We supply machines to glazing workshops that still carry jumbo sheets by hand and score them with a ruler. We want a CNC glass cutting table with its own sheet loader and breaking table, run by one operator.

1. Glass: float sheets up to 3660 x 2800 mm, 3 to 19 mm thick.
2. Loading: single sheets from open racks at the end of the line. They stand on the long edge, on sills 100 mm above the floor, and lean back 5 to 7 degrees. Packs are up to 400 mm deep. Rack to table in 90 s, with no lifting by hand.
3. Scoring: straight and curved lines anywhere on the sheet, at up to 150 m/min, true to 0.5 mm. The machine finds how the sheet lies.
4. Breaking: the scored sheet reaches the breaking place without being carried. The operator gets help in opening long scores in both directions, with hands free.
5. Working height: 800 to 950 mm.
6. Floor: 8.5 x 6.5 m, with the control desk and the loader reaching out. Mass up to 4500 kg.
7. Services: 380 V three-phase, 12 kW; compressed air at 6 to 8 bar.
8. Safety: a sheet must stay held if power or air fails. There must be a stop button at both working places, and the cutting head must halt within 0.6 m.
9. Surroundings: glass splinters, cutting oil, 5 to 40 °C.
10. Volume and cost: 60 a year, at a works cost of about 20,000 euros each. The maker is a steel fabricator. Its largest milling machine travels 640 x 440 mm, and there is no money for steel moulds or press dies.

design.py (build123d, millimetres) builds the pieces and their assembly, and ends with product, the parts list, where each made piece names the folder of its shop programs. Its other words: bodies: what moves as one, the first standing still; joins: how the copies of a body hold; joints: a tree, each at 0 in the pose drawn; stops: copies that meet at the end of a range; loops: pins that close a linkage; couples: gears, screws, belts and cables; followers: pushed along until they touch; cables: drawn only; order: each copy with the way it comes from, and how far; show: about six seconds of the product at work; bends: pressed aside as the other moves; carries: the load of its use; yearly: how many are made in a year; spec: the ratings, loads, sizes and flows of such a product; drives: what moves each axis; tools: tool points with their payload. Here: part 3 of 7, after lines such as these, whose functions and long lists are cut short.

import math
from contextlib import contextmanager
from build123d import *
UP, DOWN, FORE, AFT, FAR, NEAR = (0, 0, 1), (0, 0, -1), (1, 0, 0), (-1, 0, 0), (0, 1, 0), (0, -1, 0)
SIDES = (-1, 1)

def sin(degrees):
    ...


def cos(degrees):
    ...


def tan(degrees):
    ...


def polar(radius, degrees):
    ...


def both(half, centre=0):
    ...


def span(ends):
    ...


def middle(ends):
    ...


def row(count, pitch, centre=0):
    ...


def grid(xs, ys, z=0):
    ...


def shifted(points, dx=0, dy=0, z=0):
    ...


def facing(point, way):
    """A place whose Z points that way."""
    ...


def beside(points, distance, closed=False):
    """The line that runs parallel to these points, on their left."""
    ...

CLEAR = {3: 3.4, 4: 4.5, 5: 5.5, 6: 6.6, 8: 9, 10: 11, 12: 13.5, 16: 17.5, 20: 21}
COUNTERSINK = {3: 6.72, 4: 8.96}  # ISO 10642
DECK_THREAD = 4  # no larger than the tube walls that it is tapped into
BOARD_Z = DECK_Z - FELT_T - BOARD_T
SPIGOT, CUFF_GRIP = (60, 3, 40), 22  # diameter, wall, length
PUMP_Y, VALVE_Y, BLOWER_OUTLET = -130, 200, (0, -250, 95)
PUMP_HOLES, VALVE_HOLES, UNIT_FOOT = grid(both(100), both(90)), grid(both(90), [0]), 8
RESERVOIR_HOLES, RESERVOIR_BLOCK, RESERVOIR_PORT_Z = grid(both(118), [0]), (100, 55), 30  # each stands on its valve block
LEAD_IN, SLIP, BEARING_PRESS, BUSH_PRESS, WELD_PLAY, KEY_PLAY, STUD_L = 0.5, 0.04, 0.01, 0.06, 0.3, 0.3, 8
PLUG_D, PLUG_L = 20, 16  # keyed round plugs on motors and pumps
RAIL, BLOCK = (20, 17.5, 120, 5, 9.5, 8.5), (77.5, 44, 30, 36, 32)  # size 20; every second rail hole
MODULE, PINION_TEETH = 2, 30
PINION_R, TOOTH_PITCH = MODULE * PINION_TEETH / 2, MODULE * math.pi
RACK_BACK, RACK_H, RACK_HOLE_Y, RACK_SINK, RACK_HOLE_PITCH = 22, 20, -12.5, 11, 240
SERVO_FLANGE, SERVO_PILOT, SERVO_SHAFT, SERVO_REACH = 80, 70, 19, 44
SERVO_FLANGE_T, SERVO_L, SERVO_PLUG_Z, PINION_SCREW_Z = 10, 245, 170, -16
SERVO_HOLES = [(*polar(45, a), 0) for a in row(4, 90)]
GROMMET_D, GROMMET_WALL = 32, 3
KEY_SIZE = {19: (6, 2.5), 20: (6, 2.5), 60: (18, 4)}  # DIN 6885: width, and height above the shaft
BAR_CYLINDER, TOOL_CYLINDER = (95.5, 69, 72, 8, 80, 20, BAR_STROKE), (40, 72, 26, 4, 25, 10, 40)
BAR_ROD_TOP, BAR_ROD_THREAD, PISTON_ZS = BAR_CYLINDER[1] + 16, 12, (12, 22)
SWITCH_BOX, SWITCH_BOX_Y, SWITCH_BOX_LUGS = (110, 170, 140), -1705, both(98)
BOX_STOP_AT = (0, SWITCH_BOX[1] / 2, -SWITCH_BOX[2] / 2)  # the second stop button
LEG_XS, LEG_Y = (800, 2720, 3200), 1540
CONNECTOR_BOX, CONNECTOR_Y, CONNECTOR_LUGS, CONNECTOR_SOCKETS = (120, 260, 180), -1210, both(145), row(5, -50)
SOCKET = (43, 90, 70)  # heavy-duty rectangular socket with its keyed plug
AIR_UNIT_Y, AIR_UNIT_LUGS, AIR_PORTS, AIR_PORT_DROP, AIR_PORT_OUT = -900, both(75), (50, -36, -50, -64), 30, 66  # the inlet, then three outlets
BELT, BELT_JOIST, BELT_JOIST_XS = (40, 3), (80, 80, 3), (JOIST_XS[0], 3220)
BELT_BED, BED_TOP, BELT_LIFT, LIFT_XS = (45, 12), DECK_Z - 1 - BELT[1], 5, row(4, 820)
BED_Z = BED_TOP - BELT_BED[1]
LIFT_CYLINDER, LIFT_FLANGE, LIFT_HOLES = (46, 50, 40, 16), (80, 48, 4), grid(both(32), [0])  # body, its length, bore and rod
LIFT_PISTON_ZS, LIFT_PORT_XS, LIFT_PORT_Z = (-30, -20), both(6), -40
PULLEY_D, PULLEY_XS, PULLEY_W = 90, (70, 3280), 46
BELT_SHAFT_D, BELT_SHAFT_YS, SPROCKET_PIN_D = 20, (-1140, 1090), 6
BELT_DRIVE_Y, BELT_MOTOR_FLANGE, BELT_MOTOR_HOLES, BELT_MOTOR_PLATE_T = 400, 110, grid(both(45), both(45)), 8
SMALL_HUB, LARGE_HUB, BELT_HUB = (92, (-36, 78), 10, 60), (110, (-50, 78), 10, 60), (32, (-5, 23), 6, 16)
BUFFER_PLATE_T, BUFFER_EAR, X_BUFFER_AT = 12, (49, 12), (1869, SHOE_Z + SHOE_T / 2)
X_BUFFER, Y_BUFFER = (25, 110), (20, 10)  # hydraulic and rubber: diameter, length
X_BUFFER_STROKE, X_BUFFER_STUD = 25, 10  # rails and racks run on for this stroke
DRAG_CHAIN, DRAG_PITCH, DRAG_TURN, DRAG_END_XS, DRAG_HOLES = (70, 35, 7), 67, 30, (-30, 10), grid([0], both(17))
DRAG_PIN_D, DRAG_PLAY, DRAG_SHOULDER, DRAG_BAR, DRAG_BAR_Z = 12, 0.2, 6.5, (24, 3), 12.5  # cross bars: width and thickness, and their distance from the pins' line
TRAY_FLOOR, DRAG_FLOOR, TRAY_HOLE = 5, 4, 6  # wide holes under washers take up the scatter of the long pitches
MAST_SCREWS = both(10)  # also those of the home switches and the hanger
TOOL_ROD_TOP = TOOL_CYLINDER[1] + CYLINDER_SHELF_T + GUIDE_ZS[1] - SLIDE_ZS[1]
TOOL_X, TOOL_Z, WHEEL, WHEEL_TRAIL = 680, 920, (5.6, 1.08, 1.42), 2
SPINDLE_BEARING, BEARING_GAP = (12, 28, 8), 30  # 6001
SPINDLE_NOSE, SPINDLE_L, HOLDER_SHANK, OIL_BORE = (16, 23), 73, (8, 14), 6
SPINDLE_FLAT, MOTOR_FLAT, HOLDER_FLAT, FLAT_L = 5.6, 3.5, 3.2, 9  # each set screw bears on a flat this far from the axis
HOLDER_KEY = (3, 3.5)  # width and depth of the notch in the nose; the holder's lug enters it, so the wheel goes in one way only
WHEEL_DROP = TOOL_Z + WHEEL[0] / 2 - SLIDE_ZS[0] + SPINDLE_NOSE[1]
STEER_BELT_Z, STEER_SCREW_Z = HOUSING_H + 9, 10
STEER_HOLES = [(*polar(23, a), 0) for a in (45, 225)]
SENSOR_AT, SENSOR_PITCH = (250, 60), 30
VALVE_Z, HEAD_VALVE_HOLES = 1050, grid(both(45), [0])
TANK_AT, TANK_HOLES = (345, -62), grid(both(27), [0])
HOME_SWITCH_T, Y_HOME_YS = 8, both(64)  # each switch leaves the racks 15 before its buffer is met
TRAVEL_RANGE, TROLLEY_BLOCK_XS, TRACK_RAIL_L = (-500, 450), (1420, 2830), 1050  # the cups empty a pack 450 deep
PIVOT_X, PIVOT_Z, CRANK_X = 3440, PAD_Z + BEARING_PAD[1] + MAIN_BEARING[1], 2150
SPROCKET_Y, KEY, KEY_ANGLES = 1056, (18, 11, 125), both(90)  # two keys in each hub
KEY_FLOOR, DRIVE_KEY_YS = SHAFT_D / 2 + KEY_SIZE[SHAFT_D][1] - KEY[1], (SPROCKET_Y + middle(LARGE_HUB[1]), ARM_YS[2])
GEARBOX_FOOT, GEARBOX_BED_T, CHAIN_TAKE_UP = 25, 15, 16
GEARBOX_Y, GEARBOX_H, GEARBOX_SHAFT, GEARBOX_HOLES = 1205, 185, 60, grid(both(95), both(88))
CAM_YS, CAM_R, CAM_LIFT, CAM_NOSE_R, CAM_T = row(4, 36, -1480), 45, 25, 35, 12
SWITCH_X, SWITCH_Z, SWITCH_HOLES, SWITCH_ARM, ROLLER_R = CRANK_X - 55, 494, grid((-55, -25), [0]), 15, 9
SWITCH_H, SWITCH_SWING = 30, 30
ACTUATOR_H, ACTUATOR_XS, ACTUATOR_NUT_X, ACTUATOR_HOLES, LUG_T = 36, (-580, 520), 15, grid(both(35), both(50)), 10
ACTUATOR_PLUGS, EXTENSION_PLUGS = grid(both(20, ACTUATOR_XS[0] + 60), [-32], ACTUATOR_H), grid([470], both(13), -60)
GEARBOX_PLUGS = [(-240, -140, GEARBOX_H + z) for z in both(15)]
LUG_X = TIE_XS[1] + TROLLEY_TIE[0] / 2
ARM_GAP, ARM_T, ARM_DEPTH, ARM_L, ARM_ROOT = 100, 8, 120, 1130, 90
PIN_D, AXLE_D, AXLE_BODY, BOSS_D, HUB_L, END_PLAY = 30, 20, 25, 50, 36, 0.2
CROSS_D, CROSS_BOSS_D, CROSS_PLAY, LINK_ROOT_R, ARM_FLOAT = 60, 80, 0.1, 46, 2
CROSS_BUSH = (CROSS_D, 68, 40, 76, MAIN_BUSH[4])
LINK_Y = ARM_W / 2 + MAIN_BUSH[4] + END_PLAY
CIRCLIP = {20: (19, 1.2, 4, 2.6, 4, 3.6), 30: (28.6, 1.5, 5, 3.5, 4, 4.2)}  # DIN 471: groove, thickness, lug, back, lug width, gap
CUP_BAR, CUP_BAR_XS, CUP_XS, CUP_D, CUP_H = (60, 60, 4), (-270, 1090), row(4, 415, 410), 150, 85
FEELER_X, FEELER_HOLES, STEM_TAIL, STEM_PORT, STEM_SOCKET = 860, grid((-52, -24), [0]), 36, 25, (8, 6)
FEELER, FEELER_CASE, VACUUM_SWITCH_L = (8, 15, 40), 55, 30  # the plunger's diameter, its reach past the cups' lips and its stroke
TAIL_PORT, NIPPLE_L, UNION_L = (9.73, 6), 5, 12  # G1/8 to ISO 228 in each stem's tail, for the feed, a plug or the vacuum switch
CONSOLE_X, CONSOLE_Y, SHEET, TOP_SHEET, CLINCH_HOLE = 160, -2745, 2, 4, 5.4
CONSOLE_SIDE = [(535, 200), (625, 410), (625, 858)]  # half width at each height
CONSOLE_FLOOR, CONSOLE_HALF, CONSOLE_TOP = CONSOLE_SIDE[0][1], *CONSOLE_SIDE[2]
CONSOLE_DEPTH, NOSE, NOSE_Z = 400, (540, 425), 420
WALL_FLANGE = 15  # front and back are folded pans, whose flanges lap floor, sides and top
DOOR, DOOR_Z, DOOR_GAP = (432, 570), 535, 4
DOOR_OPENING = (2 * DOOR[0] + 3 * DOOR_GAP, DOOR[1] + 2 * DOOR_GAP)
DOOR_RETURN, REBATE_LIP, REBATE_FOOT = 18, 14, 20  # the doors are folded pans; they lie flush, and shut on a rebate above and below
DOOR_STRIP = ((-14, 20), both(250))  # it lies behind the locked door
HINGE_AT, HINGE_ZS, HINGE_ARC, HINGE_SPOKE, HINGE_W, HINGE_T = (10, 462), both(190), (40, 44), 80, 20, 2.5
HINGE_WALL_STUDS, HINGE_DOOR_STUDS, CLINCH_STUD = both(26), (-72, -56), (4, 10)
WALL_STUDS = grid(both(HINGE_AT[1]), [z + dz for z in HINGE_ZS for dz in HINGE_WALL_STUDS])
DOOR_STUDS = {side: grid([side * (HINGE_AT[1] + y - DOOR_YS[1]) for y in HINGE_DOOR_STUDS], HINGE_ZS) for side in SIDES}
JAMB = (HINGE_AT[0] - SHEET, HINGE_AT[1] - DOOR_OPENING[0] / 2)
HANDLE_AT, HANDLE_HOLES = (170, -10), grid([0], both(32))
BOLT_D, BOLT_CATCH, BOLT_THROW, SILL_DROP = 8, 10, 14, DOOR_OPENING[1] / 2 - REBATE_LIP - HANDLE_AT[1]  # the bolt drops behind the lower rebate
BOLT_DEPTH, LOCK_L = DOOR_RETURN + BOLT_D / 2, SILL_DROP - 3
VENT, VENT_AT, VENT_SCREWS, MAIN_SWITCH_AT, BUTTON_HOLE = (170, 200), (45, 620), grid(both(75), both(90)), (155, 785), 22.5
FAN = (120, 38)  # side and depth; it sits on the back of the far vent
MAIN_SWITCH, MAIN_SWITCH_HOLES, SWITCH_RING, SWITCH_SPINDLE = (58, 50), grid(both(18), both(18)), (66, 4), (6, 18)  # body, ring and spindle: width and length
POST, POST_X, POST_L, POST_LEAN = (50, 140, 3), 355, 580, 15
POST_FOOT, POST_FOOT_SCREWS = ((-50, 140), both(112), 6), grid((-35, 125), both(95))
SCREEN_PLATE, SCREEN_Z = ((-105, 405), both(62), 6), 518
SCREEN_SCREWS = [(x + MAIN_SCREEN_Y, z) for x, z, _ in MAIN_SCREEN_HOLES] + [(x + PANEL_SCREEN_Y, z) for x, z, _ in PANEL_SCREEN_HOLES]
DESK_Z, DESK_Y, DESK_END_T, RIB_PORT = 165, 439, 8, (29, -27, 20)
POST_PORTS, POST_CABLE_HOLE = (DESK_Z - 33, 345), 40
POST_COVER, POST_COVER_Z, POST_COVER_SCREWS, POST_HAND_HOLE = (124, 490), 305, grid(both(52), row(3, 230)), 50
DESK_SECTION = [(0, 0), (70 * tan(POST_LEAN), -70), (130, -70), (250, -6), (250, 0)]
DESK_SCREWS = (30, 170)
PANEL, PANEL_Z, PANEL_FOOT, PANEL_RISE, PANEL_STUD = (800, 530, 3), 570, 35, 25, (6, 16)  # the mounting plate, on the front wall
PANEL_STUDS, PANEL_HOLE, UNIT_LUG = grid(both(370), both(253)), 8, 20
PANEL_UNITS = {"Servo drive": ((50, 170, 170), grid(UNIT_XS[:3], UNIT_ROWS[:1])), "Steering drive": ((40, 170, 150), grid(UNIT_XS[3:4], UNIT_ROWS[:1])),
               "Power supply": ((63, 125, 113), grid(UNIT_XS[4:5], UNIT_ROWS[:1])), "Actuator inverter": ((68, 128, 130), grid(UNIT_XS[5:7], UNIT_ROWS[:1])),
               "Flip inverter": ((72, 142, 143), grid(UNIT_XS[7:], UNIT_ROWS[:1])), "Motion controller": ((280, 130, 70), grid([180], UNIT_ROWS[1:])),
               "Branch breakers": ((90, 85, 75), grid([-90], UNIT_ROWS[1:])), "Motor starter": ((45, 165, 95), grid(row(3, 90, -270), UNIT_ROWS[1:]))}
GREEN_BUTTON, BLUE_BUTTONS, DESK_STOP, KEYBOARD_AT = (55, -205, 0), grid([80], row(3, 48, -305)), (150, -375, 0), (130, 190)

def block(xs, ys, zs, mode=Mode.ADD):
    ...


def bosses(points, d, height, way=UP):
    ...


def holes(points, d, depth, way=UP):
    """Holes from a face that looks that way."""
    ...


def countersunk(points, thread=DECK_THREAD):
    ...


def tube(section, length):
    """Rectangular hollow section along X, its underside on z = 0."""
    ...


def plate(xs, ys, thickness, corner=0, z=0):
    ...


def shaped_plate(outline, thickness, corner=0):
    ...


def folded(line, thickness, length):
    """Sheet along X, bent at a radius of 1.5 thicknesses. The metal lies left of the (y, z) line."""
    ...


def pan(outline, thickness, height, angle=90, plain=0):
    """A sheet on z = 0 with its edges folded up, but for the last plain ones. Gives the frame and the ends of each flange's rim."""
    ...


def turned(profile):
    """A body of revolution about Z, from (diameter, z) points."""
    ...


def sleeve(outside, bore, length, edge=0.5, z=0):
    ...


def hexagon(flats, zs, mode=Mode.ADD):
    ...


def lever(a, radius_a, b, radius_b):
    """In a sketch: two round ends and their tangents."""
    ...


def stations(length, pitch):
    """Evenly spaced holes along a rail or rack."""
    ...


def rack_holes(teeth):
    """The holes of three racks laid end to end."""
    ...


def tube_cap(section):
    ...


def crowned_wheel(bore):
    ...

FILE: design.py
def console_wall(width, zs):
    half = [(y, z + SHEET * (z == CONSOLE_TOP) - DOOR_Z) for y, z in CONSOLE_SIDE]
    with BuildPart() as wall:
        pan(beside(half + [(-y, z) for y, z in half[::-1]], SHEET, closed=True), SHEET, WALL_FLANGE)
        with BuildSketch():
            with Locations((0, middle(zs) - DOOR_Z)):
                RectangleRounded(width, span(zs), DOOR_GAP)
        extrude(amount=SHEET, mode=Mode.SUBTRACT)
    return wall.part


def make_console_front():
    with BuildPart() as wall:
        add(console_wall(2 * NOSE[1], (NOSE_Z + 30, CONSOLE_TOP - 60)))
        holes(shifted(PANEL_STUDS, 0, PANEL_Z - DOOR_Z), PANEL_STUD[0], SHEET, DOWN)
    return wall.part


def make_console_back():
    with BuildPart() as wall:
        add(console_wall(DOOR_OPENING[0], both(DOOR_OPENING[1] / 2, DOOR_Z)))
        holes(WALL_STUDS, CLINCH_STUD[0], SHEET, DOWN)
    return wall.part


def make_console_far_side():
    with BuildPart() as side:
        folded([(y - CONSOLE_HALF, z - VENT_AT[1]) for y, z in CONSOLE_SIDE], SHEET, CONSOLE_DEPTH)
        with BuildSketch(Plane.XZ):
            with Locations((-VENT_AT[0], 0)):
                RectangleRounded(VENT[0] - 40, VENT[1] - 40, 6)
        extrude(amount=SHEET, mode=Mode.SUBTRACT)
        holes([(x - VENT_AT[0], 0, z) for x, z, _ in VENT_SCREWS], CLINCH_HOLE, SHEET, FAR)
    return side.part


def make_console_near_side():
    with BuildPart() as side:
        add(make_console_far_side())
        x, z = -MAIN_SWITCH_AT[0], MAIN_SWITCH_AT[1] - VENT_AT[1]
        holes([(x, 0, z)], 2 * SWITCH_SPINDLE[0], SHEET, FAR)
        holes([(x + u, 0, z + v) for u, v, _ in MAIN_SWITCH_HOLES], CLEAR[4], SHEET, FAR)
    return side.part


def make_console_nose():
    corner = [(CONSOLE_HALF - SHEET, SHEET), (NOSE[1], NOSE[0] - CONSOLE_DEPTH)]
    with BuildPart() as nose:
        folded(corner + [(-y, x) for y, x in corner[::-1]], SHEET, CONSOLE_TOP - NOSE_Z)
    return nose.part


def console_plan(back, thickness):
    half = [*back, (CONSOLE_DEPTH, -CONSOLE_HALF), (NOSE[0], -NOSE[1])]
    with BuildPart() as part:
        shaped_plate(half + [(x, -y) for x, y in half[::-1]], thickness)
    return part.part


def make_console_top():
    with BuildPart() as top:
        add(console_plan([(0, -CONSOLE_HALF)], TOP_SHEET))
        holes(shifted(POST_FOOT_SCREWS, POST_X), CLEAR[6], TOP_SHEET, DOWN)
        holes([(POST_X, 0, 0)], POST_CABLE_HOLE, TOP_SHEET, DOWN)
    return top.part


def make_console_chin():
    return console_plan([], SHEET)


def unit_screws(size):
    return grid([0], both((size[1] + UNIT_LUG) / 2))


def make_mounting_plate():
    """A hat section whose feet lie on z = 0."""
    width, height, thickness = PANEL
    half = [(height / 2 - PANEL_FOOT, PANEL_RISE - thickness), (height / 2 - PANEL_FOOT, 0), (height / 2, 0)]
    with BuildPart() as panel:
        folded([(-y, z) for y, z in half[::-1]] + half, thickness, width)
        holes(PANEL_STUDS, PANEL_HOLE, thickness, DOWN)
        holes([p for size, places in PANEL_UNITS.values() for x, y, _ in places for p in shifted(unit_screws(size), x, y, PANEL_RISE)], 4, thickness)
    return panel.part


def make_door_rebate():
    """A Z strip along the door opening, whose edge is y = 0. Its foot lies behind the wall."""
    with BuildPart() as rebate:
        folded([(-REBATE_LIP, DOOR_RETURN), (0, DOOR_RETURN), (0, SHEET), (REBATE_FOOT, SHEET)], SHEET, DOOR_OPENING[0])
    return rebate.part


def console_door(side):
    """Its face is z = 0, and Y is up."""
    x, y = DOOR[0] / 2, DOOR[1] / 2
    with BuildPart() as door:
        pan([(x, -y), (x, y), (-x, y), (-x, -y)], SHEET, DOOR_RETURN)
        holes(DOOR_STUDS[side], CLINCH_STUD[0], SHEET, DOWN)
    return door.part


def make_plain_door():
    return console_door(1)


def make_door_strip():
    with BuildPart() as strip:
        plate(*DOOR_STRIP, SHEET, 4)
    return strip.part


def make_handle_door():
    with BuildPart() as door:
        add(console_door(-1))
        holes(shifted(HANDLE_HOLES, HANDLE_AT[0], -HANDLE_AT[1], SHEET), CLEAR[4], SHEET)
    return door.part


def make_post_foot():
    with BuildPart() as foot:
        plate(*POST_FOOT, 8)
        holes(shifted(POST_FOOT_SCREWS, z=POST_FOOT[2]), CLEAR[6], POST_FOOT[2])
        Hole(POST_CABLE_HOLE / 2)
    return foot.part


def make_screen_post():
    with BuildPart() as post:
        tube(POST, 2 * POST_L)
        split(bisect_by=Plane((0, 0, 0), z_dir=(*polar(1, POST_LEAN), 0)))
        holes(grid(POST_PORTS, [POST[0] / 2], POST[1] / 2), GROMMET_D, POST[2], FAR)  # cable ways to desk and screens
        holes(grid(POST_PORTS, [-POST[0] / 2], POST[1] / 2), POST_HAND_HOLE, POST[2], NEAR)  # the cables are threaded from here
        holes([(POST_COVER_Z + z, -POST[0] / 2, POST[1] / 2 + y) for y, z, _ in POST_COVER_SCREWS], 3, POST[2], NEAR)
    return post.part


def make_post_cap():
    return tube_cap(POST)


def make_post_cover():
    with BuildPart() as cover:
        plate(both(POST_COVER[0] / 2), both(POST_COVER[1] / 2), SHEET, 4)
        holes(shifted(POST_COVER_SCREWS, z=SHEET), CLEAR[3], SHEET)
    return cover.part


def make_screen_plate():
    with BuildPart() as mount:
        plate(*SCREEN_PLATE, 6)
        holes(shifted(SCREEN_SCREWS, z=SCREEN_PLATE[2]), CLEAR[4], SCREEN_PLATE[2])
    return mount.part


def make_desk_trough():
    with BuildPart() as trough:
        folded([(tan(POST_LEAN), -1), *DESK_SECTION[1:4]], SHEET, 2 * DESK_Y)
        holes([(0, *polar(DESK_Z - POST_PORTS[0], POST_LEAN - 90))], GROMMET_D + 12, SHEET, (0, *polar(-1, POST_LEAN)))
    return trough.part


def make_desk_end():
    with BuildPart() as end:
        shaped_plate(DESK_SECTION, DESK_END_T, 2)
        holes(grid(DESK_SCREWS, [0], DESK_END_T / 2), 4, 12, FAR)
    return end.part


def make_desk_rib():
    """Stands in the trough in line with a wall of the post, and carries the lid."""
    trough = [(-SHEET * tan(POST_LEAN), SHEET), *DESK_SECTION[1:4], (DESK_SECTION[4][0], SHEET)]
    with BuildPart() as rib:
        with BuildSketch() as outline:
            Polygon(*beside(trough, SHEET, closed=True), align=None)
            fillet(outline.vertices().sort_by(Axis.Y)[:2], 4 * SHEET)
        extrude(amount=DESK_END_T)
        holes([(*RIB_PORT[:2], DESK_END_T)], RIB_PORT[2], DESK_END_T)
    return rib.part


def make_desk_lid():
    with BuildPart() as lid:
        plate((0, DESK_SECTION[-1][0]), both(DESK_Y + DESK_END_T + 3), SHEET, 3)
        holes(shifted([GREEN_BUTTON, *BLUE_BUTTONS, DESK_STOP], z=SHEET), BUTTON_HOLE, SHEET)
        holes(grid(DESK_SCREWS, both(DESK_Y + DESK_END_T / 2), SHEET), CLEAR[4], SHEET)
        holes([(*KEYBOARD_AT, SHEET)], 16, SHEET)
    return lid.part


# ---------------------------------------------------------------- Bought: fasteners

def make_cap_screw(d, length):
    head = {3: 5.5, 4: 7, 5: 8.5, 6: 10, 8: 13, 10: 16, 12: 18, 16: 24, 20: 30}[d]
    with BuildPart() as screw:
        turned([(0, -length), (d, -length), (d, 0), (head, 0), (head, d), (0, d)])
        hexagon(0.8 * d, (d / 2, d), Mode.SUBTRACT)
    return screw.part


def make_button_screw(d, length):
    head = {3: 5.7, 4: 7.6, 5: 9.5, 6: 10.5}[d]
    with BuildPart() as screw:
        turned([(0, -length), (d, -length), (d, 0), (head, 0), (0.9 * head, 0.22 * d), (0.8 * d, 0.55 * d), (0, 0.55 * d)])
        hexagon(0.6 * d, (0.15 * d, d), Mode.SUBTRACT)
    return screw.part


def make_countersunk_screw(d, length):
    with BuildPart() as screw:
        turned([(0, -length), (d, -length), (d, (d - COUNTERSINK[d]) / 2), (COUNTERSINK[d], 0), (0, 0)])
        hexagon(0.6 * d, (-0.4 * d, 0), Mode.SUBTRACT)
    return screw.part


def make_set_screw(d, length):
    with BuildPart() as screw:
        turned([(0, -length), (d - 2, -length), (d, 1 - length), (d, 0), (0, 0)])
        hexagon(d / 2, (-2, 0), Mode.SUBTRACT)
    return screw.part


def make_nut(d, flats, height):
    with BuildPart() as nut:
        hexagon(flats, (0, height))
        Hole(d / 2)
    return nut.part


def make_washer(bore, outside, thickness):
    with BuildPart() as washer:
        bosses([(0, 0, 0)], outside, thickness)
        Hole(bore / 2)
    return washer.part


def make_clinch_nut():
    with BuildPart() as nut:
        turned([(4, -0.9), (CLINCH_HOLE, -0.9), (CLINCH_HOLE, 0), (7.9, 0), (7.9, 2), (4, 2)])
    return nut.part


def make_clinch_stud(size):
    with BuildPart() as stud:
        bosses([(0, 0, 0)], *size)
    return stud.part


def make_standoff(d, length):
    with BuildPart() as standoff:
        hexagon(2 * d, (0, length))
        bosses([(0, 0, 0)], d, STUD_L, DOWN)
        holes([(0, 0, length)], d, min(12, length - 1))
    return standoff.part


def make_pin(d, length):
    with BuildPart() as pin:
        bosses([(0, 0, 0)], d, length)
        chamfer(pin.edges().filter_by(GeomType.CIRCLE), LEAD_IN)
    return pin.part


def make_circlip(d):
    groove, thickness, lug, back, lug_width, gap = CIRCLIP[d]
    inner, across = groove / 2, (gap + lug_width) / 2
    with BuildPart() as clip:
        with BuildSketch() as flat:
            with Locations((0, 0.2 * back)):
                Circle(inner + 0.8 * back)
            with Locations(*grid(both(across), [-0.6 * inner])):
                Rectangle(lug_width, inner + lug, align=(Align.CENTER, Align.MAX))
            Circle(inner + lug, mode=Mode.INTERSECT)
            Circle(inner, mode=Mode.SUBTRACT)
            Rectangle(gap, inner + 2 * lug, align=(Align.CENTER, Align.MAX), mode=Mode.SUBTRACT)
            fillet(flat.vertices(), 0.15 * back)
            with Locations(*grid(both(across), [-math.sqrt((inner + lug - 2) ** 2 - across ** 2)])):
                Circle(1, mode=Mode.SUBTRACT)
        extrude(amount=thickness)
    return clip.part


def make_key():
    with BuildPart() as key:
        with BuildSketch(Plane.YZ.offset(KEY_FLOOR)):
            SlotOverall(KEY[2], KEY[0], rotation=90)
        extrude(amount=KEY[1])
    return key.part


def make_bush(bore, outside, length, flange, collar, play=SLIP):
    with BuildPart() as bush:
        turned([(bore + play, collar - length), (outside + BUSH_PRESS, collar - length), (outside + BUSH_PRESS, 0), (flange, 0), (flange, collar), (bore + play, collar)])
    return bush.part


def make_plain_bush():
    bore, outside, length = CROSS_BUSH[:3]
    with BuildPart() as bush:
        sleeve(outside + BUSH_PRESS, bore + CROSS_PLAY, length, z=-length)
    return bush.part


def make_levelling_foot(d, base, height):
    with BuildPart() as foot:
        turned([(0, 0), (base, 0), (base, 0.4 * d), (2 * d, 1.3 * d), (d, 1.3 * d), (d, height), (0, height)])
        hexagon(1.3 * d, (1.3 * d, 2 * d))
    return foot.part


def make_buffer(d, height):
    with BuildPart() as buffer:
        turned([(0, -STUD_L), (6, -STUD_L), (6, 0), (d, 0), (d, height - 2), (d - 4, height), (0, height)])
    return buffer.part

def make_shock_absorber():
    """Its plunger is drawn as one with the body"""
    (d, length), cap = X_BUFFER, 8
    body = length - cap - X_BUFFER_STROKE
    with BuildPart() as absorber:
        turned([(0, -BUFFER_PLATE_T), (X_BUFFER_STUD, -BUFFER_PLATE_T), (X_BUFFER_STUD, 0), (d, 0), (d, body), (8, body),
                (8, length - cap), (16, length - cap), (16, length - 1), (14, length), (0, length)])
    return absorber.part


# ---------------------------------------------------------------- Bought: guides and bearings

def rail_prism(size, length, play):
    half, height = size[0] / 2 + play, size[1]
    waist = half - 0.13 * size[0]
    edge = [(half, -play), (half, 0.45 * height), (waist, 0.58 * height), (waist, 0.68 * height), (half, 0.8 * height), (half, height + play)]
    with BuildPart() as prism:
        with BuildSketch(Plane.YZ):
            Polygon(*edge, *[(-y, z) for y, z in edge[::-1]], align=None)
        extrude(amount=length / 2, both=True)
    return prism.part


def make_rail(size, length):
    _, height, pitch, screw, head, sink = size
    with BuildPart() as rail:
        add(rail_prism(size, length, 0))
        with Locations(*grid(stations(length, pitch), [0], height)):
            CounterBoreHole(CLEAR[screw] / 2, head / 2, sink)
    return rail.part


def make_rail_block(size, rail):
    """Its preloaded balls are drawn as a thin gap round the rail"""
    length, width, height, along, across = size
    with BuildPart() as runner:
        block(both(0.33 * length), both(width / 2), (4.5, height))
        block(both(length / 2), both(width / 2 - 0.6), (4.5, height - 1))  # end caps with their wipers
        add(rail_prism(rail, length, 0.05), mode=Mode.SUBTRACT)
        holes(grid(row(2, along), row(2, across), height), rail[3], rail[3] + 1)
    return runner.part


def make_pillow_block(size):
    _, height, length, width, foot, spacing, bolt, housing, ring, _ = size
    with BuildPart() as body:
        plate(both(length / 2), both(width / 2), foot, 0.3 * width)
        with BuildSketch(Plane.XZ):
            with Locations((0, height)):
                Circle(housing / 2)
            Rectangle(housing, height, align=(Align.CENTER, Align.MIN))
        extrude(amount=0.32 * width, both=True)
        holes([(0, width, height)], ring + 0.1, 2 * width, FAR)
        holes([(0, 0.15 * width + 0.05, height)], ring + 8.1, 0.3 * width + 0.1, FAR)  # ball track
        holes(grid(row(2, spacing), [0], foot), CLEAR[bolt], foot)
    return body.part


def make_pillow_ring(size):
    bore, width, ring, screw = size[0], size[3], size[8], size[9]
    with BuildPart() as inner:
        sleeve(ring, bore, 0.64 * width + 2 * screw, z=-0.32 * width)
        sleeve(ring + 8, ring - 2, 0.3 * width, z=-0.15 * width)  # the balls, as a ring
        holes([(-ring / 2, 0, 0.32 * width + screw)], screw, ring / 2, AFT)
    return inner.part


def make_bearing_outer_ring():
    with BuildPart() as ring:
        sleeve(SPINDLE_BEARING[1], 17.2, SPINDLE_BEARING[2], 0.3)
    return ring.part


def make_bearing_inner_ring():
    with BuildPart() as ring:
        sleeve(17.1, SPINDLE_BEARING[0], SPINDLE_BEARING[2], 0.4)
    return ring.part


def make_idler_roller():
    with BuildPart() as roller:
        crowned_wheel(20.1)
    return roller.part


def make_idler_axle():
    half = BELT_JOIST[0] / 2
    end = [(20, PULLEY_W / 2 + 0.1), (28, PULLEY_W / 2 + 0.1), (28, half), (8, half), (8, half - 16), (0, half - 16)]
    with BuildPart() as axle:
        turned([(d, -z) for d, z in end[::-1]] + end)
    return axle.part


# ---------------------------------------------------------------- Bought: racks, chains and belts

def keyways(bore, angles=(0,)):
    width, height = KEY_SIZE[bore]
    for angle in angles:
        with Locations(Rot(0, 0, angle)):
            block((0, bore / 2 + height + KEY_PLAY), both(width / 2), both(200), Mode.SUBTRACT)


def keyed_shaft(d, zs):
    width, height = KEY_SIZE[d]
    bosses([(0, 0, zs[0])], d, span(zs))
    block((0, d / 2 + height), both(width / 2), (zs[0] + 3, zs[0] + 1.8 * d))


def make_rack(teeth):
    """Teeth toward +Y, with the pitch line on y = 0. The run's three lengths of so many teeth, butted with a gauge, are drawn as one"""
    length = 3 * teeth * TOOTH_PITCH
    flank = [(TOOTH_PITCH / 4 - 0.04 - y * tan(20), y) for y in (-1.25 * MODULE, MODULE)]
    tooth = flank + [(-x, y) for x, y in flank[::-1]]
    edge = [(centre + x, y) for centre in row(3 * teeth, -TOOTH_PITCH) for x, y in tooth]
    with BuildPart() as rack:
        shaped_plate([(-length / 2, -RACK_BACK), (length / 2, -RACK_BACK), (length / 2, flank[0][1]), *edge, (-length / 2, flank[0][1])], RACK_H)
        with Locations(*grid(rack_holes(teeth), [RACK_HOLE_Y], RACK_H)):
            CounterBoreHole(CLEAR[5] / 2, RAIL[4] / 2, RACK_SINK)
    return rack.part


def make_pinion():
    """The origin is the servo's flange; a tooth lies on +X."""
    base = PINION_R * cos(20)

    def half_angle(radius):
        pressure = math.acos(min(base / radius, 1))
        return 90 / PINION_TEETH - 0.06 + math.degrees(tan(20) - math.radians(20) - math.tan(pressure) + pressure)

    radii = [PINION_R + k * MODULE for k in (-1.25, -0.8, -0.3, 0.3, 1)]
    flanks = [(r, -half_angle(r)) for r in radii] + [(r, half_angle(r)) for r in radii[::-1]]
    with BuildPart() as pinion:
        with BuildSketch(Plane.XY.offset(-SERVO_REACH)):
            Polygon(*[polar(r, a + 360 * k / PINION_TEETH) for k in range(PINION_TEETH) for r, a in flanks], align=None)
        extrude(amount=RACK_H)
        bosses([(0, 0, RACK_H - SERVO_REACH)], 36, 16)
        Hole(SERVO_SHAFT / 2)
        keyways(SERVO_SHAFT)
        holes([(-18, 0, PINION_SCREW_Z)], 6, 18, AFT)
    return pinion.part


def chain_layout(chain):
    """Centre distance and pin places, with the first sprocket on the origin and the second on +X."""
    pitch, links, small, large = chain[0], *chain[6:]
    r1, r2 = (pitch / 2 / sin(180 / teeth) for teeth in (small, large))
    lean = 0
    for _ in range(8):
        wrap = large * (0.5 + lean / 180)
        run = (links - wrap - small * (0.5 - lean / 180)) / 2
        lean = math.degrees(math.atan2(r2 - r1, run * pitch))
    distance = run * pitch / cos(lean)
    pins = []
    for k in range(links):
        if k < run:
            pins.append(Vector(polar(r1, 90 + lean)) + polar(k * pitch, lean))
        elif k < run + wrap:
            pins.append(Vector(distance, 0) + polar(r2, 90 + lean - (k - run) * 360 / large))
        elif k < 2 * run + wrap:
            pins.append(Vector(distance, 0) + polar(r2, -90 - lean) + polar((k - run - wrap) * pitch, 180 - lean))
        else:
            pins.append(Vector(polar(r1, -90 - lean - (k - 2 * run - wrap) * 360 / small)))
    return distance, pins, (90 + lean, 90 + lean + run * 360 / large)


def make_roller_chain(chain):
    _, roller, inner, height, thickness, rows = chain[:6]
    pins = chain_layout(chain)[1]
    with BuildSketch() as plates:
        Polygon(*beside(pins[::-1], -0.36 * height, closed=True), align=None)
        Polygon(*beside(pins[::-1], 0.36 * height, closed=True), align=None, mode=Mode.SUBTRACT)
        with Locations(*pins):
            Circle(height / 2)
    with BuildPart() as loop:
        for z in {r + s * (inner + thickness) / 2 for r in rows for s in SIDES}:
            extrude(Pos(0, 0, z) * plates.sketch, amount=thickness / 2, both=True)
        bosses([(p.X, p.Y, r - inner / 2) for p in pins for r in rows], roller, inner)
    return loop.part


def make_sprocket(chain, which, bore, hub, keys, turn=0):
    """The first or second sprocket of a chain, with keyways at these angles or else a cross pin. The line of centres lies at the angle turn."""
    pitch, roller, inner, _, _, rows = chain[:6]
    hub_d, hub_zs, screw, screw_z = hub
    teeth = chain[7 + which]
    radius = pitch / 2 / sin(180 / teeth)
    with BuildSketch() as gap:
        Circle(roller / 2 + 0.1)
        Polygon((-0.15 * roller, -0.47 * roller), (0.5 * roller, -0.85 * roller), (0.5 * roller, 0.85 * roller), (-0.15 * roller, 0.47 * roller), align=None)
    with BuildPart() as sprocket:
        for z in rows:
            with BuildSketch(Plane.XY.offset(z)):
                Circle(radius + 0.25 * roller)
                with PolarLocations(radius, teeth, chain_layout(chain)[2][which] + turn):
                    add(gap.sketch, mode=Mode.SUBTRACT)
            extrude(amount=0.46 * inner, both=True)
        bosses([(0, 0, hub_zs[0])], hub_d, span(hub_zs))
        Hole(bore / 2)
        keyways(bore, keys)
        holes([(-hub_d / 2, 0, screw_z)], screw, hub_d / 2 if keys else hub_d, AFT)
    return sprocket.part


def make_belt(diameters, distance, width, thickness):
    with BuildPart() as belt:
        with BuildSketch():
            add(lever((0, 0), diameters[0] / 2 + thickness, (distance, 0), diameters[1] / 2 + thickness))
            add(lever((0, 0), diameters[0] / 2, (distance, 0), diameters[1] / 2), mode=Mode.SUBTRACT)
        extrude(amount=width / 2, both=True)
    return belt.part


def make_timing_pulley(d, hub, bore, nose=0):
    """The origin is the middle of the belt; teeth left off"""
    with BuildPart() as pulley:
        turned([(bore, -6), (d + 5, -6), (d + 5, -5), (d, -5), (d, 5), (d + 5, 5), (d + 5, 6), (hub, 6), (hub, 14), (bore, 14)])
        if nose:
            sleeve(16, bore, nose + 1, 0.3, z=-6 - nose)
        holes([(-hub / 2, 0, STEER_SCREW_Z)], 4, hub / 2, AFT)
    return pulley.part


def chain_sides(xs, eye=None, pin=None):
    """Both side plates of a drag chain's link or bracket: an outer lug with its eye at one x, and an inner lug with its pin at another."""
    width, height, wall = DRAG_CHAIN
    lug, joints = (wall - DRAG_PLAY) / 2, [x for x in (eye, pin) if x is not None]
    for y, thickness, own in ((width / 2 - lug, lug, eye), (width / 2 - wall, lug, pin), (width / 2 - wall, wall, None)):
        with BuildSketch(Plane.XZ.offset(y)) as layer:
            with Locations((middle(xs), 0)):
                Rectangle(span(xs), height)
            for x in joints:
                with Locations((x, 0)):
                    if x == own:
                        Circle(height / 2)
                    else:  # room for the next link's lug; the shoulder sets the bend's radius
                        Circle(height / 2 + DRAG_PLAY, mode=Mode.SUBTRACT)
                        Rectangle(2 * DRAG_SHOULDER, 2 * height, mode=Mode.SUBTRACT)
        extrude(layer.sketch, amount=thickness)
    if eye is not None:
        holes([(eye, -width / 2, 0)], DRAG_PIN_D + DRAG_PLAY, wall, NEAR)
    if pin is not None:
        bosses([(pin, wall - width / 2, 0)], DRAG_PIN_D, wall - LEAD_IN, NEAR)
    mirror(about=Plane.XZ)


def make_drag_chain_link():
    """Its eyes are on the Y axis. The stops inside the lugs, which keep the upper run straight, are left out"""
    width, _, wall = DRAG_CHAIN
    with BuildPart() as link:
        chain_sides((0, DRAG_PITCH), eye=0, pin=DRAG_PITCH)
        for z in both(DRAG_BAR_Z):
            block(both(DRAG_BAR[0] / 2, DRAG_PITCH / 2), both(width / 2 - wall), both(DRAG_BAR[1] / 2, z))
    return link.part


def drag_chain_end(**joint):
    """An end bracket, with its joint on the Y axis and the chain toward +X."""
    width, height, wall = DRAG_CHAIN
    with BuildPart() as end:
        chain_sides((DRAG_END_XS[0], 0), **joint)
        plate(DRAG_END_XS, both(width / 2 - wall - DRAG_PLAY), DRAG_FLOOR, z=-height / 2)
        plate((DRAG_END_XS[0], -height / 2 - 1), both(width / 2 - wall), DRAG_FLOOR, z=-height / 2)
        holes(shifted(DRAG_HOLES, z=-height / 2), CLEAR[4], DRAG_FLOOR, DOWN)
    return end.part


def make_drag_chain_anchor():
    return drag_chain_end(pin=0)


def make_drag_chain_driver():
    return drag_chain_end(eye=0)


# ---------------------------------------------------------------- Bought: motors and cylinders

def motor_barrel(start, d, length, way):
    """A ribbed motor housing with its fan cowl."""
    with BuildSketch(Plane(facing(start, way))) as ribs:
        Circle(0.44 * d)
        with PolarLocations(0.44 * d, 16):
            Rectangle(0.1 * d, 0.03 * d)
    extrude(ribs.sketch, amount=0.7 * length)
    bosses([Vector(start) + Vector(way) * 0.7 * length], d, 0.3 * length, way)


def make_axis_servo():
    """Planetary reducer, motor, brake and encoder cap above the flange."""
    side = both(SERVO_FLANGE / 2)
    with BuildPart() as case:
        plate(side, side, SERVO_FLANGE_T, 4)
        bosses([(0, 0, -5)], SERVO_PILOT - SLIP, 5)
        bosses([(0, 0, 0)], 76, 70)
        plate(side, side, SERVO_L - 70, 10, z=70)
        bosses([(0, 0, SERVO_L)], 70, 35)
        block((-56, -40), both(14), (SERVO_PLUG_Z, SERVO_PLUG_Z + 30))  # power and encoder plugs
        holes([(0, 0, -5)], SERVO_SHAFT + 0.1, 45, DOWN)
        holes([(0, 0, 19.95)], 40.1, 20.1, DOWN)
        holes(shifted(SERVO_HOLES, z=SERVO_FLANGE_T), CLEAR[6], SERVO_FLANGE_T)
        holes(shifted(SERVO_HOLES, z=SERVO_L), 13, SERVO_L - 70)  # ways for the key
    return case.part


def make_axis_servo_shaft():
    with BuildPart() as shaft:
        keyed_shaft(SERVO_SHAFT, (-SERVO_REACH, 20))
        bosses([(0, 0, 20)], 40, 20)
    return shaft.part


def make_steering_servo():
    with BuildPart() as case:
        plate(both(20), both(20), 85, 3)
        bosses([(0, 0, 0)], 30, 2.5, DOWN)
        block((20, 30), both(9), (55, 80))
        holes([(0, 0, -2.5)], 8.1, 30, DOWN)
        holes([(0, 0, 19.95)], 20.1, 20.1, DOWN)
        holes(shifted(STEER_HOLES, z=5), CLEAR[4], 5)
        holes(shifted(STEER_HOLES, z=85), 10, 80)
    return case.part


def make_steering_servo_shaft():
    with BuildPart() as shaft:
        turned([(0, -30), (8, -30), (8, 20), (20, 20), (20, 40), (0, 40)])
        block((-8, -MOTOR_FLAT), both(4), (-30, -8), Mode.SUBTRACT)
    return shaft.part


def make_belt_motor_shaft():
    with BuildPart() as shaft:
        keyed_shaft(BELT_SHAFT_D, (-45, 20))
        bosses([(0, 0, 20)], BELT_SHAFT_D + 12, 20)
    return shaft.part


def make_belt_gearmotor():
    side = both(BELT_MOTOR_FLANGE / 2)
    with BuildPart() as case:
        plate(side, side, 95, 6)
        motor_barrel((0, 0, 95), 124, 190, UP)
        bosses([(0, side[0], 40)], PLUG_D, PLUG_L, NEAR)
        holes([(0, 0, 0)], BELT_SHAFT_D + 0.1, 30, DOWN)
        holes([(0, 0, 19.95)], BELT_SHAFT_D + 12.1, 20.1, DOWN)
        holes(BELT_MOTOR_HOLES, 6, 14, DOWN)
    return case.part


def make_flip_gearmotor():
    """Helical-worm reducer on its foot, with the brake motor behind it."""
    with BuildPart() as case:
        plate(both(120), both(108), GEARBOX_FOOT, 12)
        with BuildSketch(Plane.XZ):
            with Locations((0, 160)):
                RectangleRounded(240, 290, 50)
        extrude(amount=65, both=True)
        motor_barrel((-120, 0, GEARBOX_H), 196, 400, AFT)
        block((-330, -210), (-140, -80), both(55, GEARBOX_H))  # terminal box
        bosses(GEARBOX_PLUGS, PLUG_D, PLUG_L, NEAR)
        holes([(0, -65, GEARBOX_H)], GEARBOX_SHAFT + 0.1, 60, NEAR)
        holes([(0, -20.05, GEARBOX_H)], 160.1, 40.1, NEAR)
        holes(shifted(GEARBOX_HOLES, z=GEARBOX_FOOT), CLEAR[20], GEARBOX_FOOT)
    return case.part


def make_flip_output():
    with BuildPart() as shaft:
        keyed_shaft(GEARBOX_SHAFT, (SPROCKET_Y + SMALL_HUB[1][0] - GEARBOX_Y, 0))
        Cylinder(80, 40)  # worm wheel
    return shaft.part


def make_travel_actuator():
    """A screw actuator on a foot; its rod points along +X."""
    with BuildPart() as case:
        plate(both(50), both(65), UNIT_FOOT, 6)
        block(ACTUATOR_XS, both(32), both(32, ACTUATOR_H))
        motor_barrel((ACTUATOR_XS[0], 0, ACTUATOR_H), 125, 240, AFT)
        bosses(ACTUATOR_PLUGS, PLUG_D, PLUG_L, NEAR)
        holes([(ACTUATOR_XS[1], 0, ACTUATOR_H)], 40.1, 60, FORE)
        holes([(ACTUATOR_NUT_X + TRAVEL_RANGE[0], 0, ACTUATOR_H)], 50.2, span(TRAVEL_RANGE) + 20, AFT)
        holes(shifted(ACTUATOR_HOLES, z=UNIT_FOOT), CLEAR[8], UNIT_FOOT)
    return case.part


def make_travel_rod():
    tip = LUG_X - LEG_XS[0]
    with BuildPart() as rod:
        bosses([(ACTUATOR_NUT_X, 0, ACTUATOR_H)], 50, 20, FORE)
        bosses([(ACTUATOR_NUT_X, 0, ACTUATOR_H)], 40, tip - ACTUATOR_NUT_X, FORE)
        holes([(tip, 0, ACTUATOR_H)], 12, 25, FORE)
    return rod.part


def make_extension_actuator():
    """In-line screw actuator; the origin is its rear eye."""
    with BuildPart() as case:
        Cylinder(BOSS_D / 2, ARM_GAP - 2 * END_PLAY)
        block((0, 100), both(20), both(25))
        motor_barrel((380, 0, 0), 140, 280, AFT)
        bosses([(380, 0, 0)], 130, 130, FORE)
        bosses([(510, 0, 0)], 70, 170, FORE)
        bosses(EXTENSION_PLUGS, PLUG_D, PLUG_L, DOWN)
        holes([(680, 0, 0)], 40.1, 290, FORE)
        Hole((PIN_D + SLIP) / 2)
    return case.part


def make_extension_rod():
    with BuildPart() as rod:
        Cylinder(BOSS_D / 2, 2 * (LINK_Y - END_PLAY))
        bosses([(0, 0, 0)], 40, 360, AFT)
        Hole((PIN_D + SLIP) / 2)
    return rod.part


def cylinder_holes(size):
    return grid(row(2, size[2]), row(2, size[2]), size[1])


def make_cylinder_body(size):
    """The rear face is z = 0 and the rod comes out at the top."""
    side, length, _, screw, bore, rod, stroke = size
    with BuildPart() as barrel:
        plate(both(side / 2), both(side / 2), length, 0.1 * side)
        holes([(0, 0, PISTON_ZS[0])], bore, span(PISTON_ZS) + stroke, DOWN)
        holes([(0, 0, length)], rod + 0.1, length - PISTON_ZS[1])
        holes(cylinder_holes(size), CLEAR[screw], length)
        bosses([(0, -side / 2, z) for z in (9, length - 9)], 11, 10, NEAR)  # push-in fittings
    return barrel.part


def make_bar_piston():
    with BuildPart() as piston:
        bosses([(0, 0, PISTON_ZS[0])], BAR_CYLINDER[4] - 0.1, span(PISTON_ZS))
        bosses([(0, 0, PISTON_ZS[1])], BAR_CYLINDER[5], BAR_ROD_TOP - PISTON_ZS[1])
        holes([(0, 0, BAR_ROD_TOP)], BAR_ROD_THREAD, 20)
    return piston.part


def make_tool_piston():
    with BuildPart() as piston:
        bosses([(0, 0, PISTON_ZS[0])], TOOL_CYLINDER[4] - 0.1, span(PISTON_ZS))
        bosses([(0, 0, PISTON_ZS[1])], TOOL_CYLINDER[5], TOOL_ROD_TOP - PISTON_ZS[1])
        bosses([(0, 0, TOOL_ROD_TOP)], 6, 12)
    return piston.part


def make_lift_cylinder():
    """Hangs in the belt joist by its flange, which lies on z = 0."""
    (body, length, bore, rod), (along, across, flange) = LIFT_CYLINDER, LIFT_FLANGE
    with BuildPart() as barrel:
        plate(both(along / 2), both(across / 2), flange, 8)
        countersunk(shifted(LIFT_HOLES, z=flange), 3)
        bosses([(0, 0, 0)], body, length, DOWN)
        holes([(0, 0, LIFT_PISTON_ZS[0])], bore, span(LIFT_PISTON_ZS) + BELT_LIFT, DOWN)
        holes([(0, 0, flange)], rod + 0.1, flange - LIFT_PISTON_ZS[1])
        holes(grid(LIFT_PORT_XS, [body / 2], LIFT_PORT_Z), STEM_SOCKET[0], body / 2, FAR)  # push-in ports, in and on to the next
        holes([(0, 0, LIFT_PISTON_ZS[0])], span(LIFT_PORT_XS), LIFT_PISTON_ZS[0] - LIFT_PORT_Z)
    return barrel.part


def make_lift_piston():
    tip = BED_Z - BOARD_Z
    with BuildPart() as piston:
        bosses([(0, 0, LIFT_PISTON_ZS[0])], LIFT_CYLINDER[2] - 0.1, span(LIFT_PISTON_ZS))
        bosses([(0, 0, LIFT_PISTON_ZS[1])], LIFT_CYLINDER[3], tip - LIFT_PISTON_ZS[1])
        holes([(0, 0, tip)], DECK_THREAD, 12)
    return piston.part


# ---------------------------------------------------------------- Bought: air, vacuum and oil

def pump_base():
    plate(both(115), both(105), UNIT_FOOT, 10)
    block(both(50), both(80), (0, 120))
    motor_barrel((0, -110, 185), 170, 260, FAR)
    block(both(45), (-60, 30), (255, 305))  # terminal box
    bosses([(-45, 0, 280)], PLUG_D, PLUG_L, AFT)
    holes(shifted(PUMP_HOLES, z=UNIT_FOOT), CLEAR[8], UNIT_FOOT)


def make_blower():
    with BuildPart() as blower:
        bosses([(0, -110, 185)], 330, 100, NEAR)
        fillet(blower.edges().filter_by(GeomType.CIRCLE), 30)
        bosses([BLOWER_OUTLET], SPIGOT[0], SPIGOT[2], FAR)
        pump_base()
    return blower.part


def make_vacuum_pump():
    with BuildPart() as pump:
        block(both(95), (-290, -110), (90, 280))
        fillet(pump.edges().filter_by(Axis.Y), 30)
        pump_base()
    return pump.part


def make_vacuum_tank():
    side, height = RESERVOIR_BLOCK
    with BuildPart() as tank:
        plate(both(130), both(side / 2), UNIT_FOOT, 10)
        block(both(side / 2), both(side / 2), (0, height))
        turned([(0, height), (60, height), (110, 60), (190, 100), (190, 420), (110, 460), (0, 460)])
        holes(shifted(RESERVOIR_HOLES, z=UNIT_FOOT), CLEAR[6], UNIT_FOOT)
    return tank.part


def make_valve_island():
    with BuildPart() as island:
        plate(both(102), both(35), UNIT_FOOT, 4)
        block(both(78), both(35), (0, 35))
        for x in row(4, 28, -20):
            block(both(12, x), (-55, 60), (35, 70))
        bosses([(58, 0, 35)], 38, 95)  # filter regulator
        holes(shifted(VALVE_HOLES, z=UNIT_FOOT), CLEAR[6], UNIT_FOOT)
    return island.part


def make_head_valves():
    with BuildPart() as valves:
        plate(both(53), both(20), UNIT_FOOT, 3)
        block((-36, -6), both(24), (0, 75))  # pressure regulator
        block((-4, 12), both(24), (0, 75))  # lowers and lifts the tool
        block((16, 36), both(15), (0, 55))  # oil valve
        holes(shifted(HEAD_VALVE_HOLES, z=UNIT_FOOT), CLEAR[5], UNIT_FOOT)
    return valves.part


def make_oil_tank():
    with BuildPart() as tank:
        plate(both(34), both(12), UNIT_FOOT, 4)
        plate(both(21), both(21), 200, 8)
        bosses([(0, 0, 200)], 28, 14)
        holes(shifted(TANK_HOLES, z=UNIT_FOOT), CLEAR[5], UNIT_FOOT)
    return tank.part


def make_cup_stem():
    """The origin is on the cup bar's face. The sprung stem is drawn as one with its M20 body"""
    with BuildPart() as stem:
        turned([(0, -CUP_BAR[1] - STEM_TAIL), (20, -CUP_BAR[1] - STEM_TAIL), (20, 6), (28, 6), (28, CUP_H - 50), (40, CUP_H - 46),
                (40, CUP_H - 38), (CUP_D - 50, CUP_H - 27), (CUP_D - 50, CUP_H - 22), (0, CUP_H - 22)])
        hexagon(32, (0, 12))
        Hole(3)
        block(both(4), both(0.5), (CUP_H - 32, CUP_H - 24))
        bosses([(0, 0, CUP_H - 32)], 2.5, 30)  # glass pushes this pin in and opens the valve, whose inside is left out
        holes([(10, 0, -CUP_BAR[1] - STEM_PORT)], STEM_SOCKET[0], 20, FORE)  # push-in ports for the hoses to its neighbours
        holes([(0, 0, -CUP_BAR[1] - STEM_TAIL)], *TAIL_PORT, DOWN)
    return stem.part


def make_suction_cup():
    with BuildPart() as cup:
        turned([(8, CUP_H - 22), (CUP_D - 42, CUP_H - 22), (CUP_D - 30, CUP_H - 12), (CUP_D, CUP_H - 2), (CUP_D, CUP_H),
                (CUP_D - 8, CUP_H), (CUP_D - 40, CUP_H - 9), (8, CUP_H - 9)])
    return cup.part


def make_blanking_plug():
    d, depth = STEM_SOCKET[0] + SLIP, STEM_SOCKET[1] - LEAD_IN
    with BuildPart() as plug:
        turned([(0, -depth), (d - 1, -depth), (d, LEAD_IN - depth), (d, 0), (11, 0), (11, 4), (0, 4)])
    return plug.part


def nipple():
    """A G1/8 thread under z = 0; its captive sealing ring is left out"""
    d = TAIL_PORT[0]
    turned([(0, -NIPPLE_L), (d - 1, -NIPPLE_L), (d, LEAD_IN - NIPPLE_L), (d, 0), (0, 0)])


def make_screw_plug():
    with BuildPart() as plug:
        nipple()
        hexagon(14, (0, 5))
    return plug.part


def make_hose_union():
    with BuildPart() as union:
        nipple()
        hexagon(14, (0, UNION_L))
        Hole(3)
        holes([(0, 0, UNION_L)], *STEM_SOCKET)
    return union.part


def make_vacuum_switch():
    """Screws into the last cup of a bar."""
    with BuildPart() as switch:
        nipple()
        plate(both(7), both(7), VACUUM_SWITCH_L, 2)
        holes([(0, 0, -NIPPLE_L)], 3, 2 * NIPPLE_L, DOWN)
    return switch.part


def make_hose_cuff():
    with BuildPart() as cuff:
        sleeve(SPIGOT[0] + 8, SPIGOT[0], 2 * CUFF_GRIP, z=-CUFF_GRIP)
        for z in both(CUFF_GRIP / 2):  # worm-drive clips
            sleeve(SPIGOT[0] + 10, SPIGOT[0] + 6, 12, 0.2, z - 6)
            block((SPIGOT[0] / 2 + 2, SPIGOT[0] / 2 + 14), both(11), both(5, z))
    return cuff.part


def make_wheel_holder():
    """The origin is the spindle's nose."""
    with BuildPart() as holder:
        turned([(2, -4), (2, HOLDER_SHANK[1] - 1), (HOLDER_SHANK[0] - 0.02, HOLDER_SHANK[1] - 1), (HOLDER_SHANK[0] - 0.02, 0),
                (12, 0), (12, -4), (8, WHEEL_DROP - 1.7), (0, WHEEL_DROP - 1.7), (0, -4)])
        block((HOLDER_FLAT, 8), both(4), (HOLDER_SHANK[1] - 1 - FLAT_L, HOLDER_SHANK[1]), Mode.SUBTRACT)
        block((-5.8, -3), both(HOLDER_KEY[0] / 2 - SLIP), (0, HOLDER_KEY[1] - LEAD_IN))  # lug
        block(both(8), both(WHEEL[1] / 2 + 0.03), (-20, -3), Mode.SUBTRACT)
        bosses([(-WHEEL_TRAIL, -2, WHEEL_DROP)], WHEEL[2] - 0.04, 4, FAR)
    return holder.part


def make_scoring_wheel():
    d, width, bore = WHEEL
    land = d - width / tan(145 / 2)  # ground to 145 degrees
    with BuildPart() as wheel:
        turned([(bore, -width / 2), (land, -width / 2), (d, 0), (land, width / 2), (bore, width / 2)])
    return wheel.part


# ---------------------------------------------------------------- Bought: sensors and controls

def make_edge_sensor():
    with BuildPart() as sensor:
        plate(both(16), both(25), 20, 3)
        bosses([(0, -25, 10)], 14, 5, NEAR)
        holes(grid([0], both(SENSOR_PITCH / 2), 20), 4, 8)
    return sensor.part


def make_home_switch():
    """Flat inductive switch that sees where the rack ends."""
    with BuildPart() as switch:
        plate(both(16), (-37, 8), HOME_SWITCH_T, 2)
        holes(grid(MAST_SCREWS, [0], HOME_SWITCH_T), CLEAR[4], HOME_SWITCH_T)
    return switch.part


def make_limit_switch():
    with BuildPart() as switch:
        block((-70, 10), both(15), (0, SWITCH_H))
        block((-10, 10), both(4.1), (4, SWITCH_H), Mode.SUBTRACT)
        bosses([(0, -5, SWITCH_ARM)], 5.9, 10, FAR)
        holes(shifted(SWITCH_HOLES, z=SWITCH_H), CLEAR[4], SWITCH_H)
    return switch.part


def make_switch_lever():
    roller = (CRANK_X - SWITCH_X, PIVOT_Z - CAM_R - ROLLER_R - SWITCH_Z)
    with BuildPart() as arm:
        with BuildSketch(Plane.XZ):
            add(lever((0, SWITCH_ARM), 7, roller, 4))
            with Locations(roller):
                Circle(ROLLER_R)
        extrude(amount=4, both=True)
        holes([(0, 4, SWITCH_ARM)], 6, 8, FAR)
    return arm.part


def make_glass_switch():
    """It trips after 2 of its plunger's stroke; the rest is overtravel."""
    d, _, stroke = FEELER
    with BuildPart() as switch:
        block((-62, 12), both(22), (0, SWITCH_H))
        block((-16, 12), both(22), (0, FEELER_CASE))
        bosses([(0, 0, 0)], 2 * d, CUP_BAR[1], DOWN)  # guide, through the cup bar
        holes([(0, 0, 5)], d + 0.1, CUP_BAR[1] + 5)
        holes([(0, 0, 5)], 2 * d + 0.1, stroke + 5, DOWN)
        holes(shifted(FEELER_HOLES, z=SWITCH_H), CLEAR[4], SWITCH_H)
    return switch.part


def make_glass_plunger():
    d, reach, _ = FEELER
    with BuildPart() as plunger:
        bosses([(0, 0, 5)], d, CUP_BAR[1] + CUP_H + reach + 5, DOWN)
        fillet(plunger.edges().sort_by(Axis.Z)[0], 3)
        bosses([(0, 0, 5)], 2 * d, 5)
    return plunger.part


def make_connector_box():
    """Hangs on its back, z = 0; five multi-pole sockets face -X."""
    depth, width, height = CONNECTOR_BOX
    with BuildPart() as box:
        plate(both(width / 2), (-50, height - 50), depth, 8)
        plate(both(width / 2 + 28), both(15), UNIT_FOOT, 4)
        for x in CONNECTOR_SOCKETS:
            plate(both(SOCKET[0] / 2, x), both(SOCKET[1] / 2), SOCKET[2], 5, z=depth)
        block(both(width / 2 + 8), (20, 120), both(40, depth / 2))  # strain-relief frames for the outgoing cables
        block(both(105), (-58, 0), both(15, depth / 2))
        holes(grid(CONNECTOR_LUGS, [0], UNIT_FOOT), CLEAR[6], UNIT_FOOT)
    return box.part


def make_air_service_unit():
    """Filter-regulator with its gauge, fine filter and distributor on a wall bracket, z = 0."""
    drop, out, regulator, fine_filter = -AIR_PORT_DROP, UNIT_FOOT + 22, 24, -18
    with BuildPart() as unit:
        plate(both(AIR_UNIT_LUGS[1] + 10), (drop, 12), UNIT_FOOT, 4)
        plate((AIR_PORTS[-1] - 10, AIR_PORTS[0] + 12), both(18, drop), AIR_PORT_OUT - 14, 4)
        bosses([(x, drop, out) for x in AIR_PORTS], 13, AIR_PORT_OUT - out)  # push-in fittings
        bosses([(regulator, drop, out)], 34, AIR_PORT_OUT - out)  # gauge
        bosses([(regulator, drop, out)], 28, 46, FAR)  # knob
        bosses([(x, drop, out) for x in (regulator, fine_filter)], 38, 100, NEAR)  # bowls
        holes(grid(AIR_UNIT_LUGS, [0], UNIT_FOOT), CLEAR[6], UNIT_FOOT)
    return unit.part


def make_switch_box():
    """Hangs under the rim; blower switch and bar selector face the operator."""
    depth, width, height = SWITCH_BOX
    with BuildPart() as box:
        block(both(depth / 2), both(width / 2), (-height, 0))
        fillet(box.edges().filter_by(Axis.X), 8)
        block(both(15), both(width / 2 + 24), (-3, 0))
        bosses(grid([-depth / 2], row(3, 50), -height / 2), 28, 12, AFT)
        holes(grid([0], SWITCH_BOX_LUGS), CLEAR[4], 3)
        holes([BOX_STOP_AT], 22, 40, FAR)
    return box.part


def make_pedal():
    with BuildPart() as pedal:
        with BuildSketch(Plane.XZ) as side:
            Polygon((-110, 0), (110, 0), (110, 60), (40, 60), (35, 45), (-110, 25), align=None)
            fillet(side.vertices().sort_by(Axis.Y)[2:], 5)
        extrude(amount=42, both=True)
        bosses([(110, 0, 25)], 24, 18, FORE)
    return pedal.part


def make_screen(size, mounts):
    width, height, depth = size
    with BuildPart() as screen:
        plate(both(width / 2), both(height / 2), depth, 14)
        fillet(screen.edges().group_by(Axis.Z)[0], 12)
        block(both(width / 2 - 16), both(height / 2 - 16), (depth - 2, depth), Mode.SUBTRACT)
        holes(mounts, 4, 9, DOWN)
    return screen.part


def make_keyboard():
    with BuildPart() as keyboard:
        plate(both(65), both(200), 14, 6)
        with Locations((0, 0, 16)):
            with GridLocations(23, 24, 5, 16):
                Box(19, 20, 5)
    return keyboard.part


def make_push_button():
    with BuildPart() as button:
        turned([(0, -36), (22, -36), (22, 0), (30, 0), (29, 9), (23, 9), (22, 13), (0, 14)])
    return button.part


def make_stop_button():
    with BuildPart() as button:
        turned([(0, -36), (22, -36), (22, 0), (32, 0), (30, 12), (22, 12), (22, 20), (42, 20), (42, 28), (28, 35), (0, 37)])
    return button.part


def make_stop_collar():
    with BuildPart() as collar:
        sleeve(62, BUTTON_HOLE, SHEET, 0.3)
    return collar.part


def make_vent():
    with BuildPart() as vent:
        plate(both(VENT[0] / 2), both(VENT[1] / 2), UNIT_FOOT, 6)
        with GridLocations(0, 14, 1, 11):
            Box(VENT[0] - 44, 5, 3 * UNIT_FOOT, mode=Mode.SUBTRACT)
        holes(shifted(VENT_SCREWS, z=UNIT_FOOT), CLEAR[4], UNIT_FOOT)
    return vent.part


def make_filter_fan():
    """A vent with a fan that blows into the cabinet; the blades are left out"""
    side, depth = FAN
    with BuildPart() as fan:
        add(make_vent())
        plate(both(side / 2), both(side / 2), depth, 6, z=-depth)
        holes([(0, 0, -depth)], side - 6, depth, DOWN)
        bosses([(0, 0, 0)], 50, depth, DOWN)  # motor
    return fan.part


def make_door_handle():
    with BuildPart() as handle:
        plate(both(13), both(45), 14, 8)
        block(both(8), both(22), (5, 14), Mode.SUBTRACT)
        holes(HANDLE_HOLES, 4, 9, DOWN)
    return handle.part


def make_door_lock():
    """Lies behind the handle, on z = 0; Y runs down the door."""
    with BuildPart() as case:
        plate(both(13), both(45), SHEET, 4, z=-SHEET)
        block(both(13), both(24), (-BOLT_DEPTH - 8, 0))
        block(both(9), (40, LOCK_L), (-BOLT_DEPTH - 8, 0))
        holes([(0, LOCK_L, -BOLT_DEPTH)], BOLT_D + 0.1, 40, FAR)
        holes([(0, LOCK_L - 40, -BOLT_DEPTH)], BOLT_D + 2.1, BOLT_THROW + 10, FAR)
        holes(HANDLE_HOLES, CLEAR[4], SHEET)
    return case.part


def make_door_bolt():
    collar = (0, LOCK_L - 40, -BOLT_DEPTH)
    with BuildPart() as bolt:
        bosses([collar], BOLT_D, SILL_DROP + BOLT_CATCH - collar[1], FAR)
        chamfer(bolt.edges().sort_by(Axis.Y)[-1], 2)
        bosses([collar], BOLT_D + 2, 10, NEAR)
    return bolt.part


def make_hinge_bracket():
    """The pivot is Z; X points into the cabinet and Y away from the opening."""
    wall = -JAMB[0]
    with BuildPart() as bracket:
        block((wall, wall + HINGE_T), both(8), both(HINGE_WALL_STUDS[1] + 7))
        for z in both(HINGE_W / 2 + 3.1):
            block((wall, 5), both(5), both(3, z))
        Cylinder(2.5, HINGE_W + 1)
        holes([(wall, 0, z) for z in HINGE_WALL_STUDS], CLEAR[4], HINGE_T, AFT)
    return bracket.part
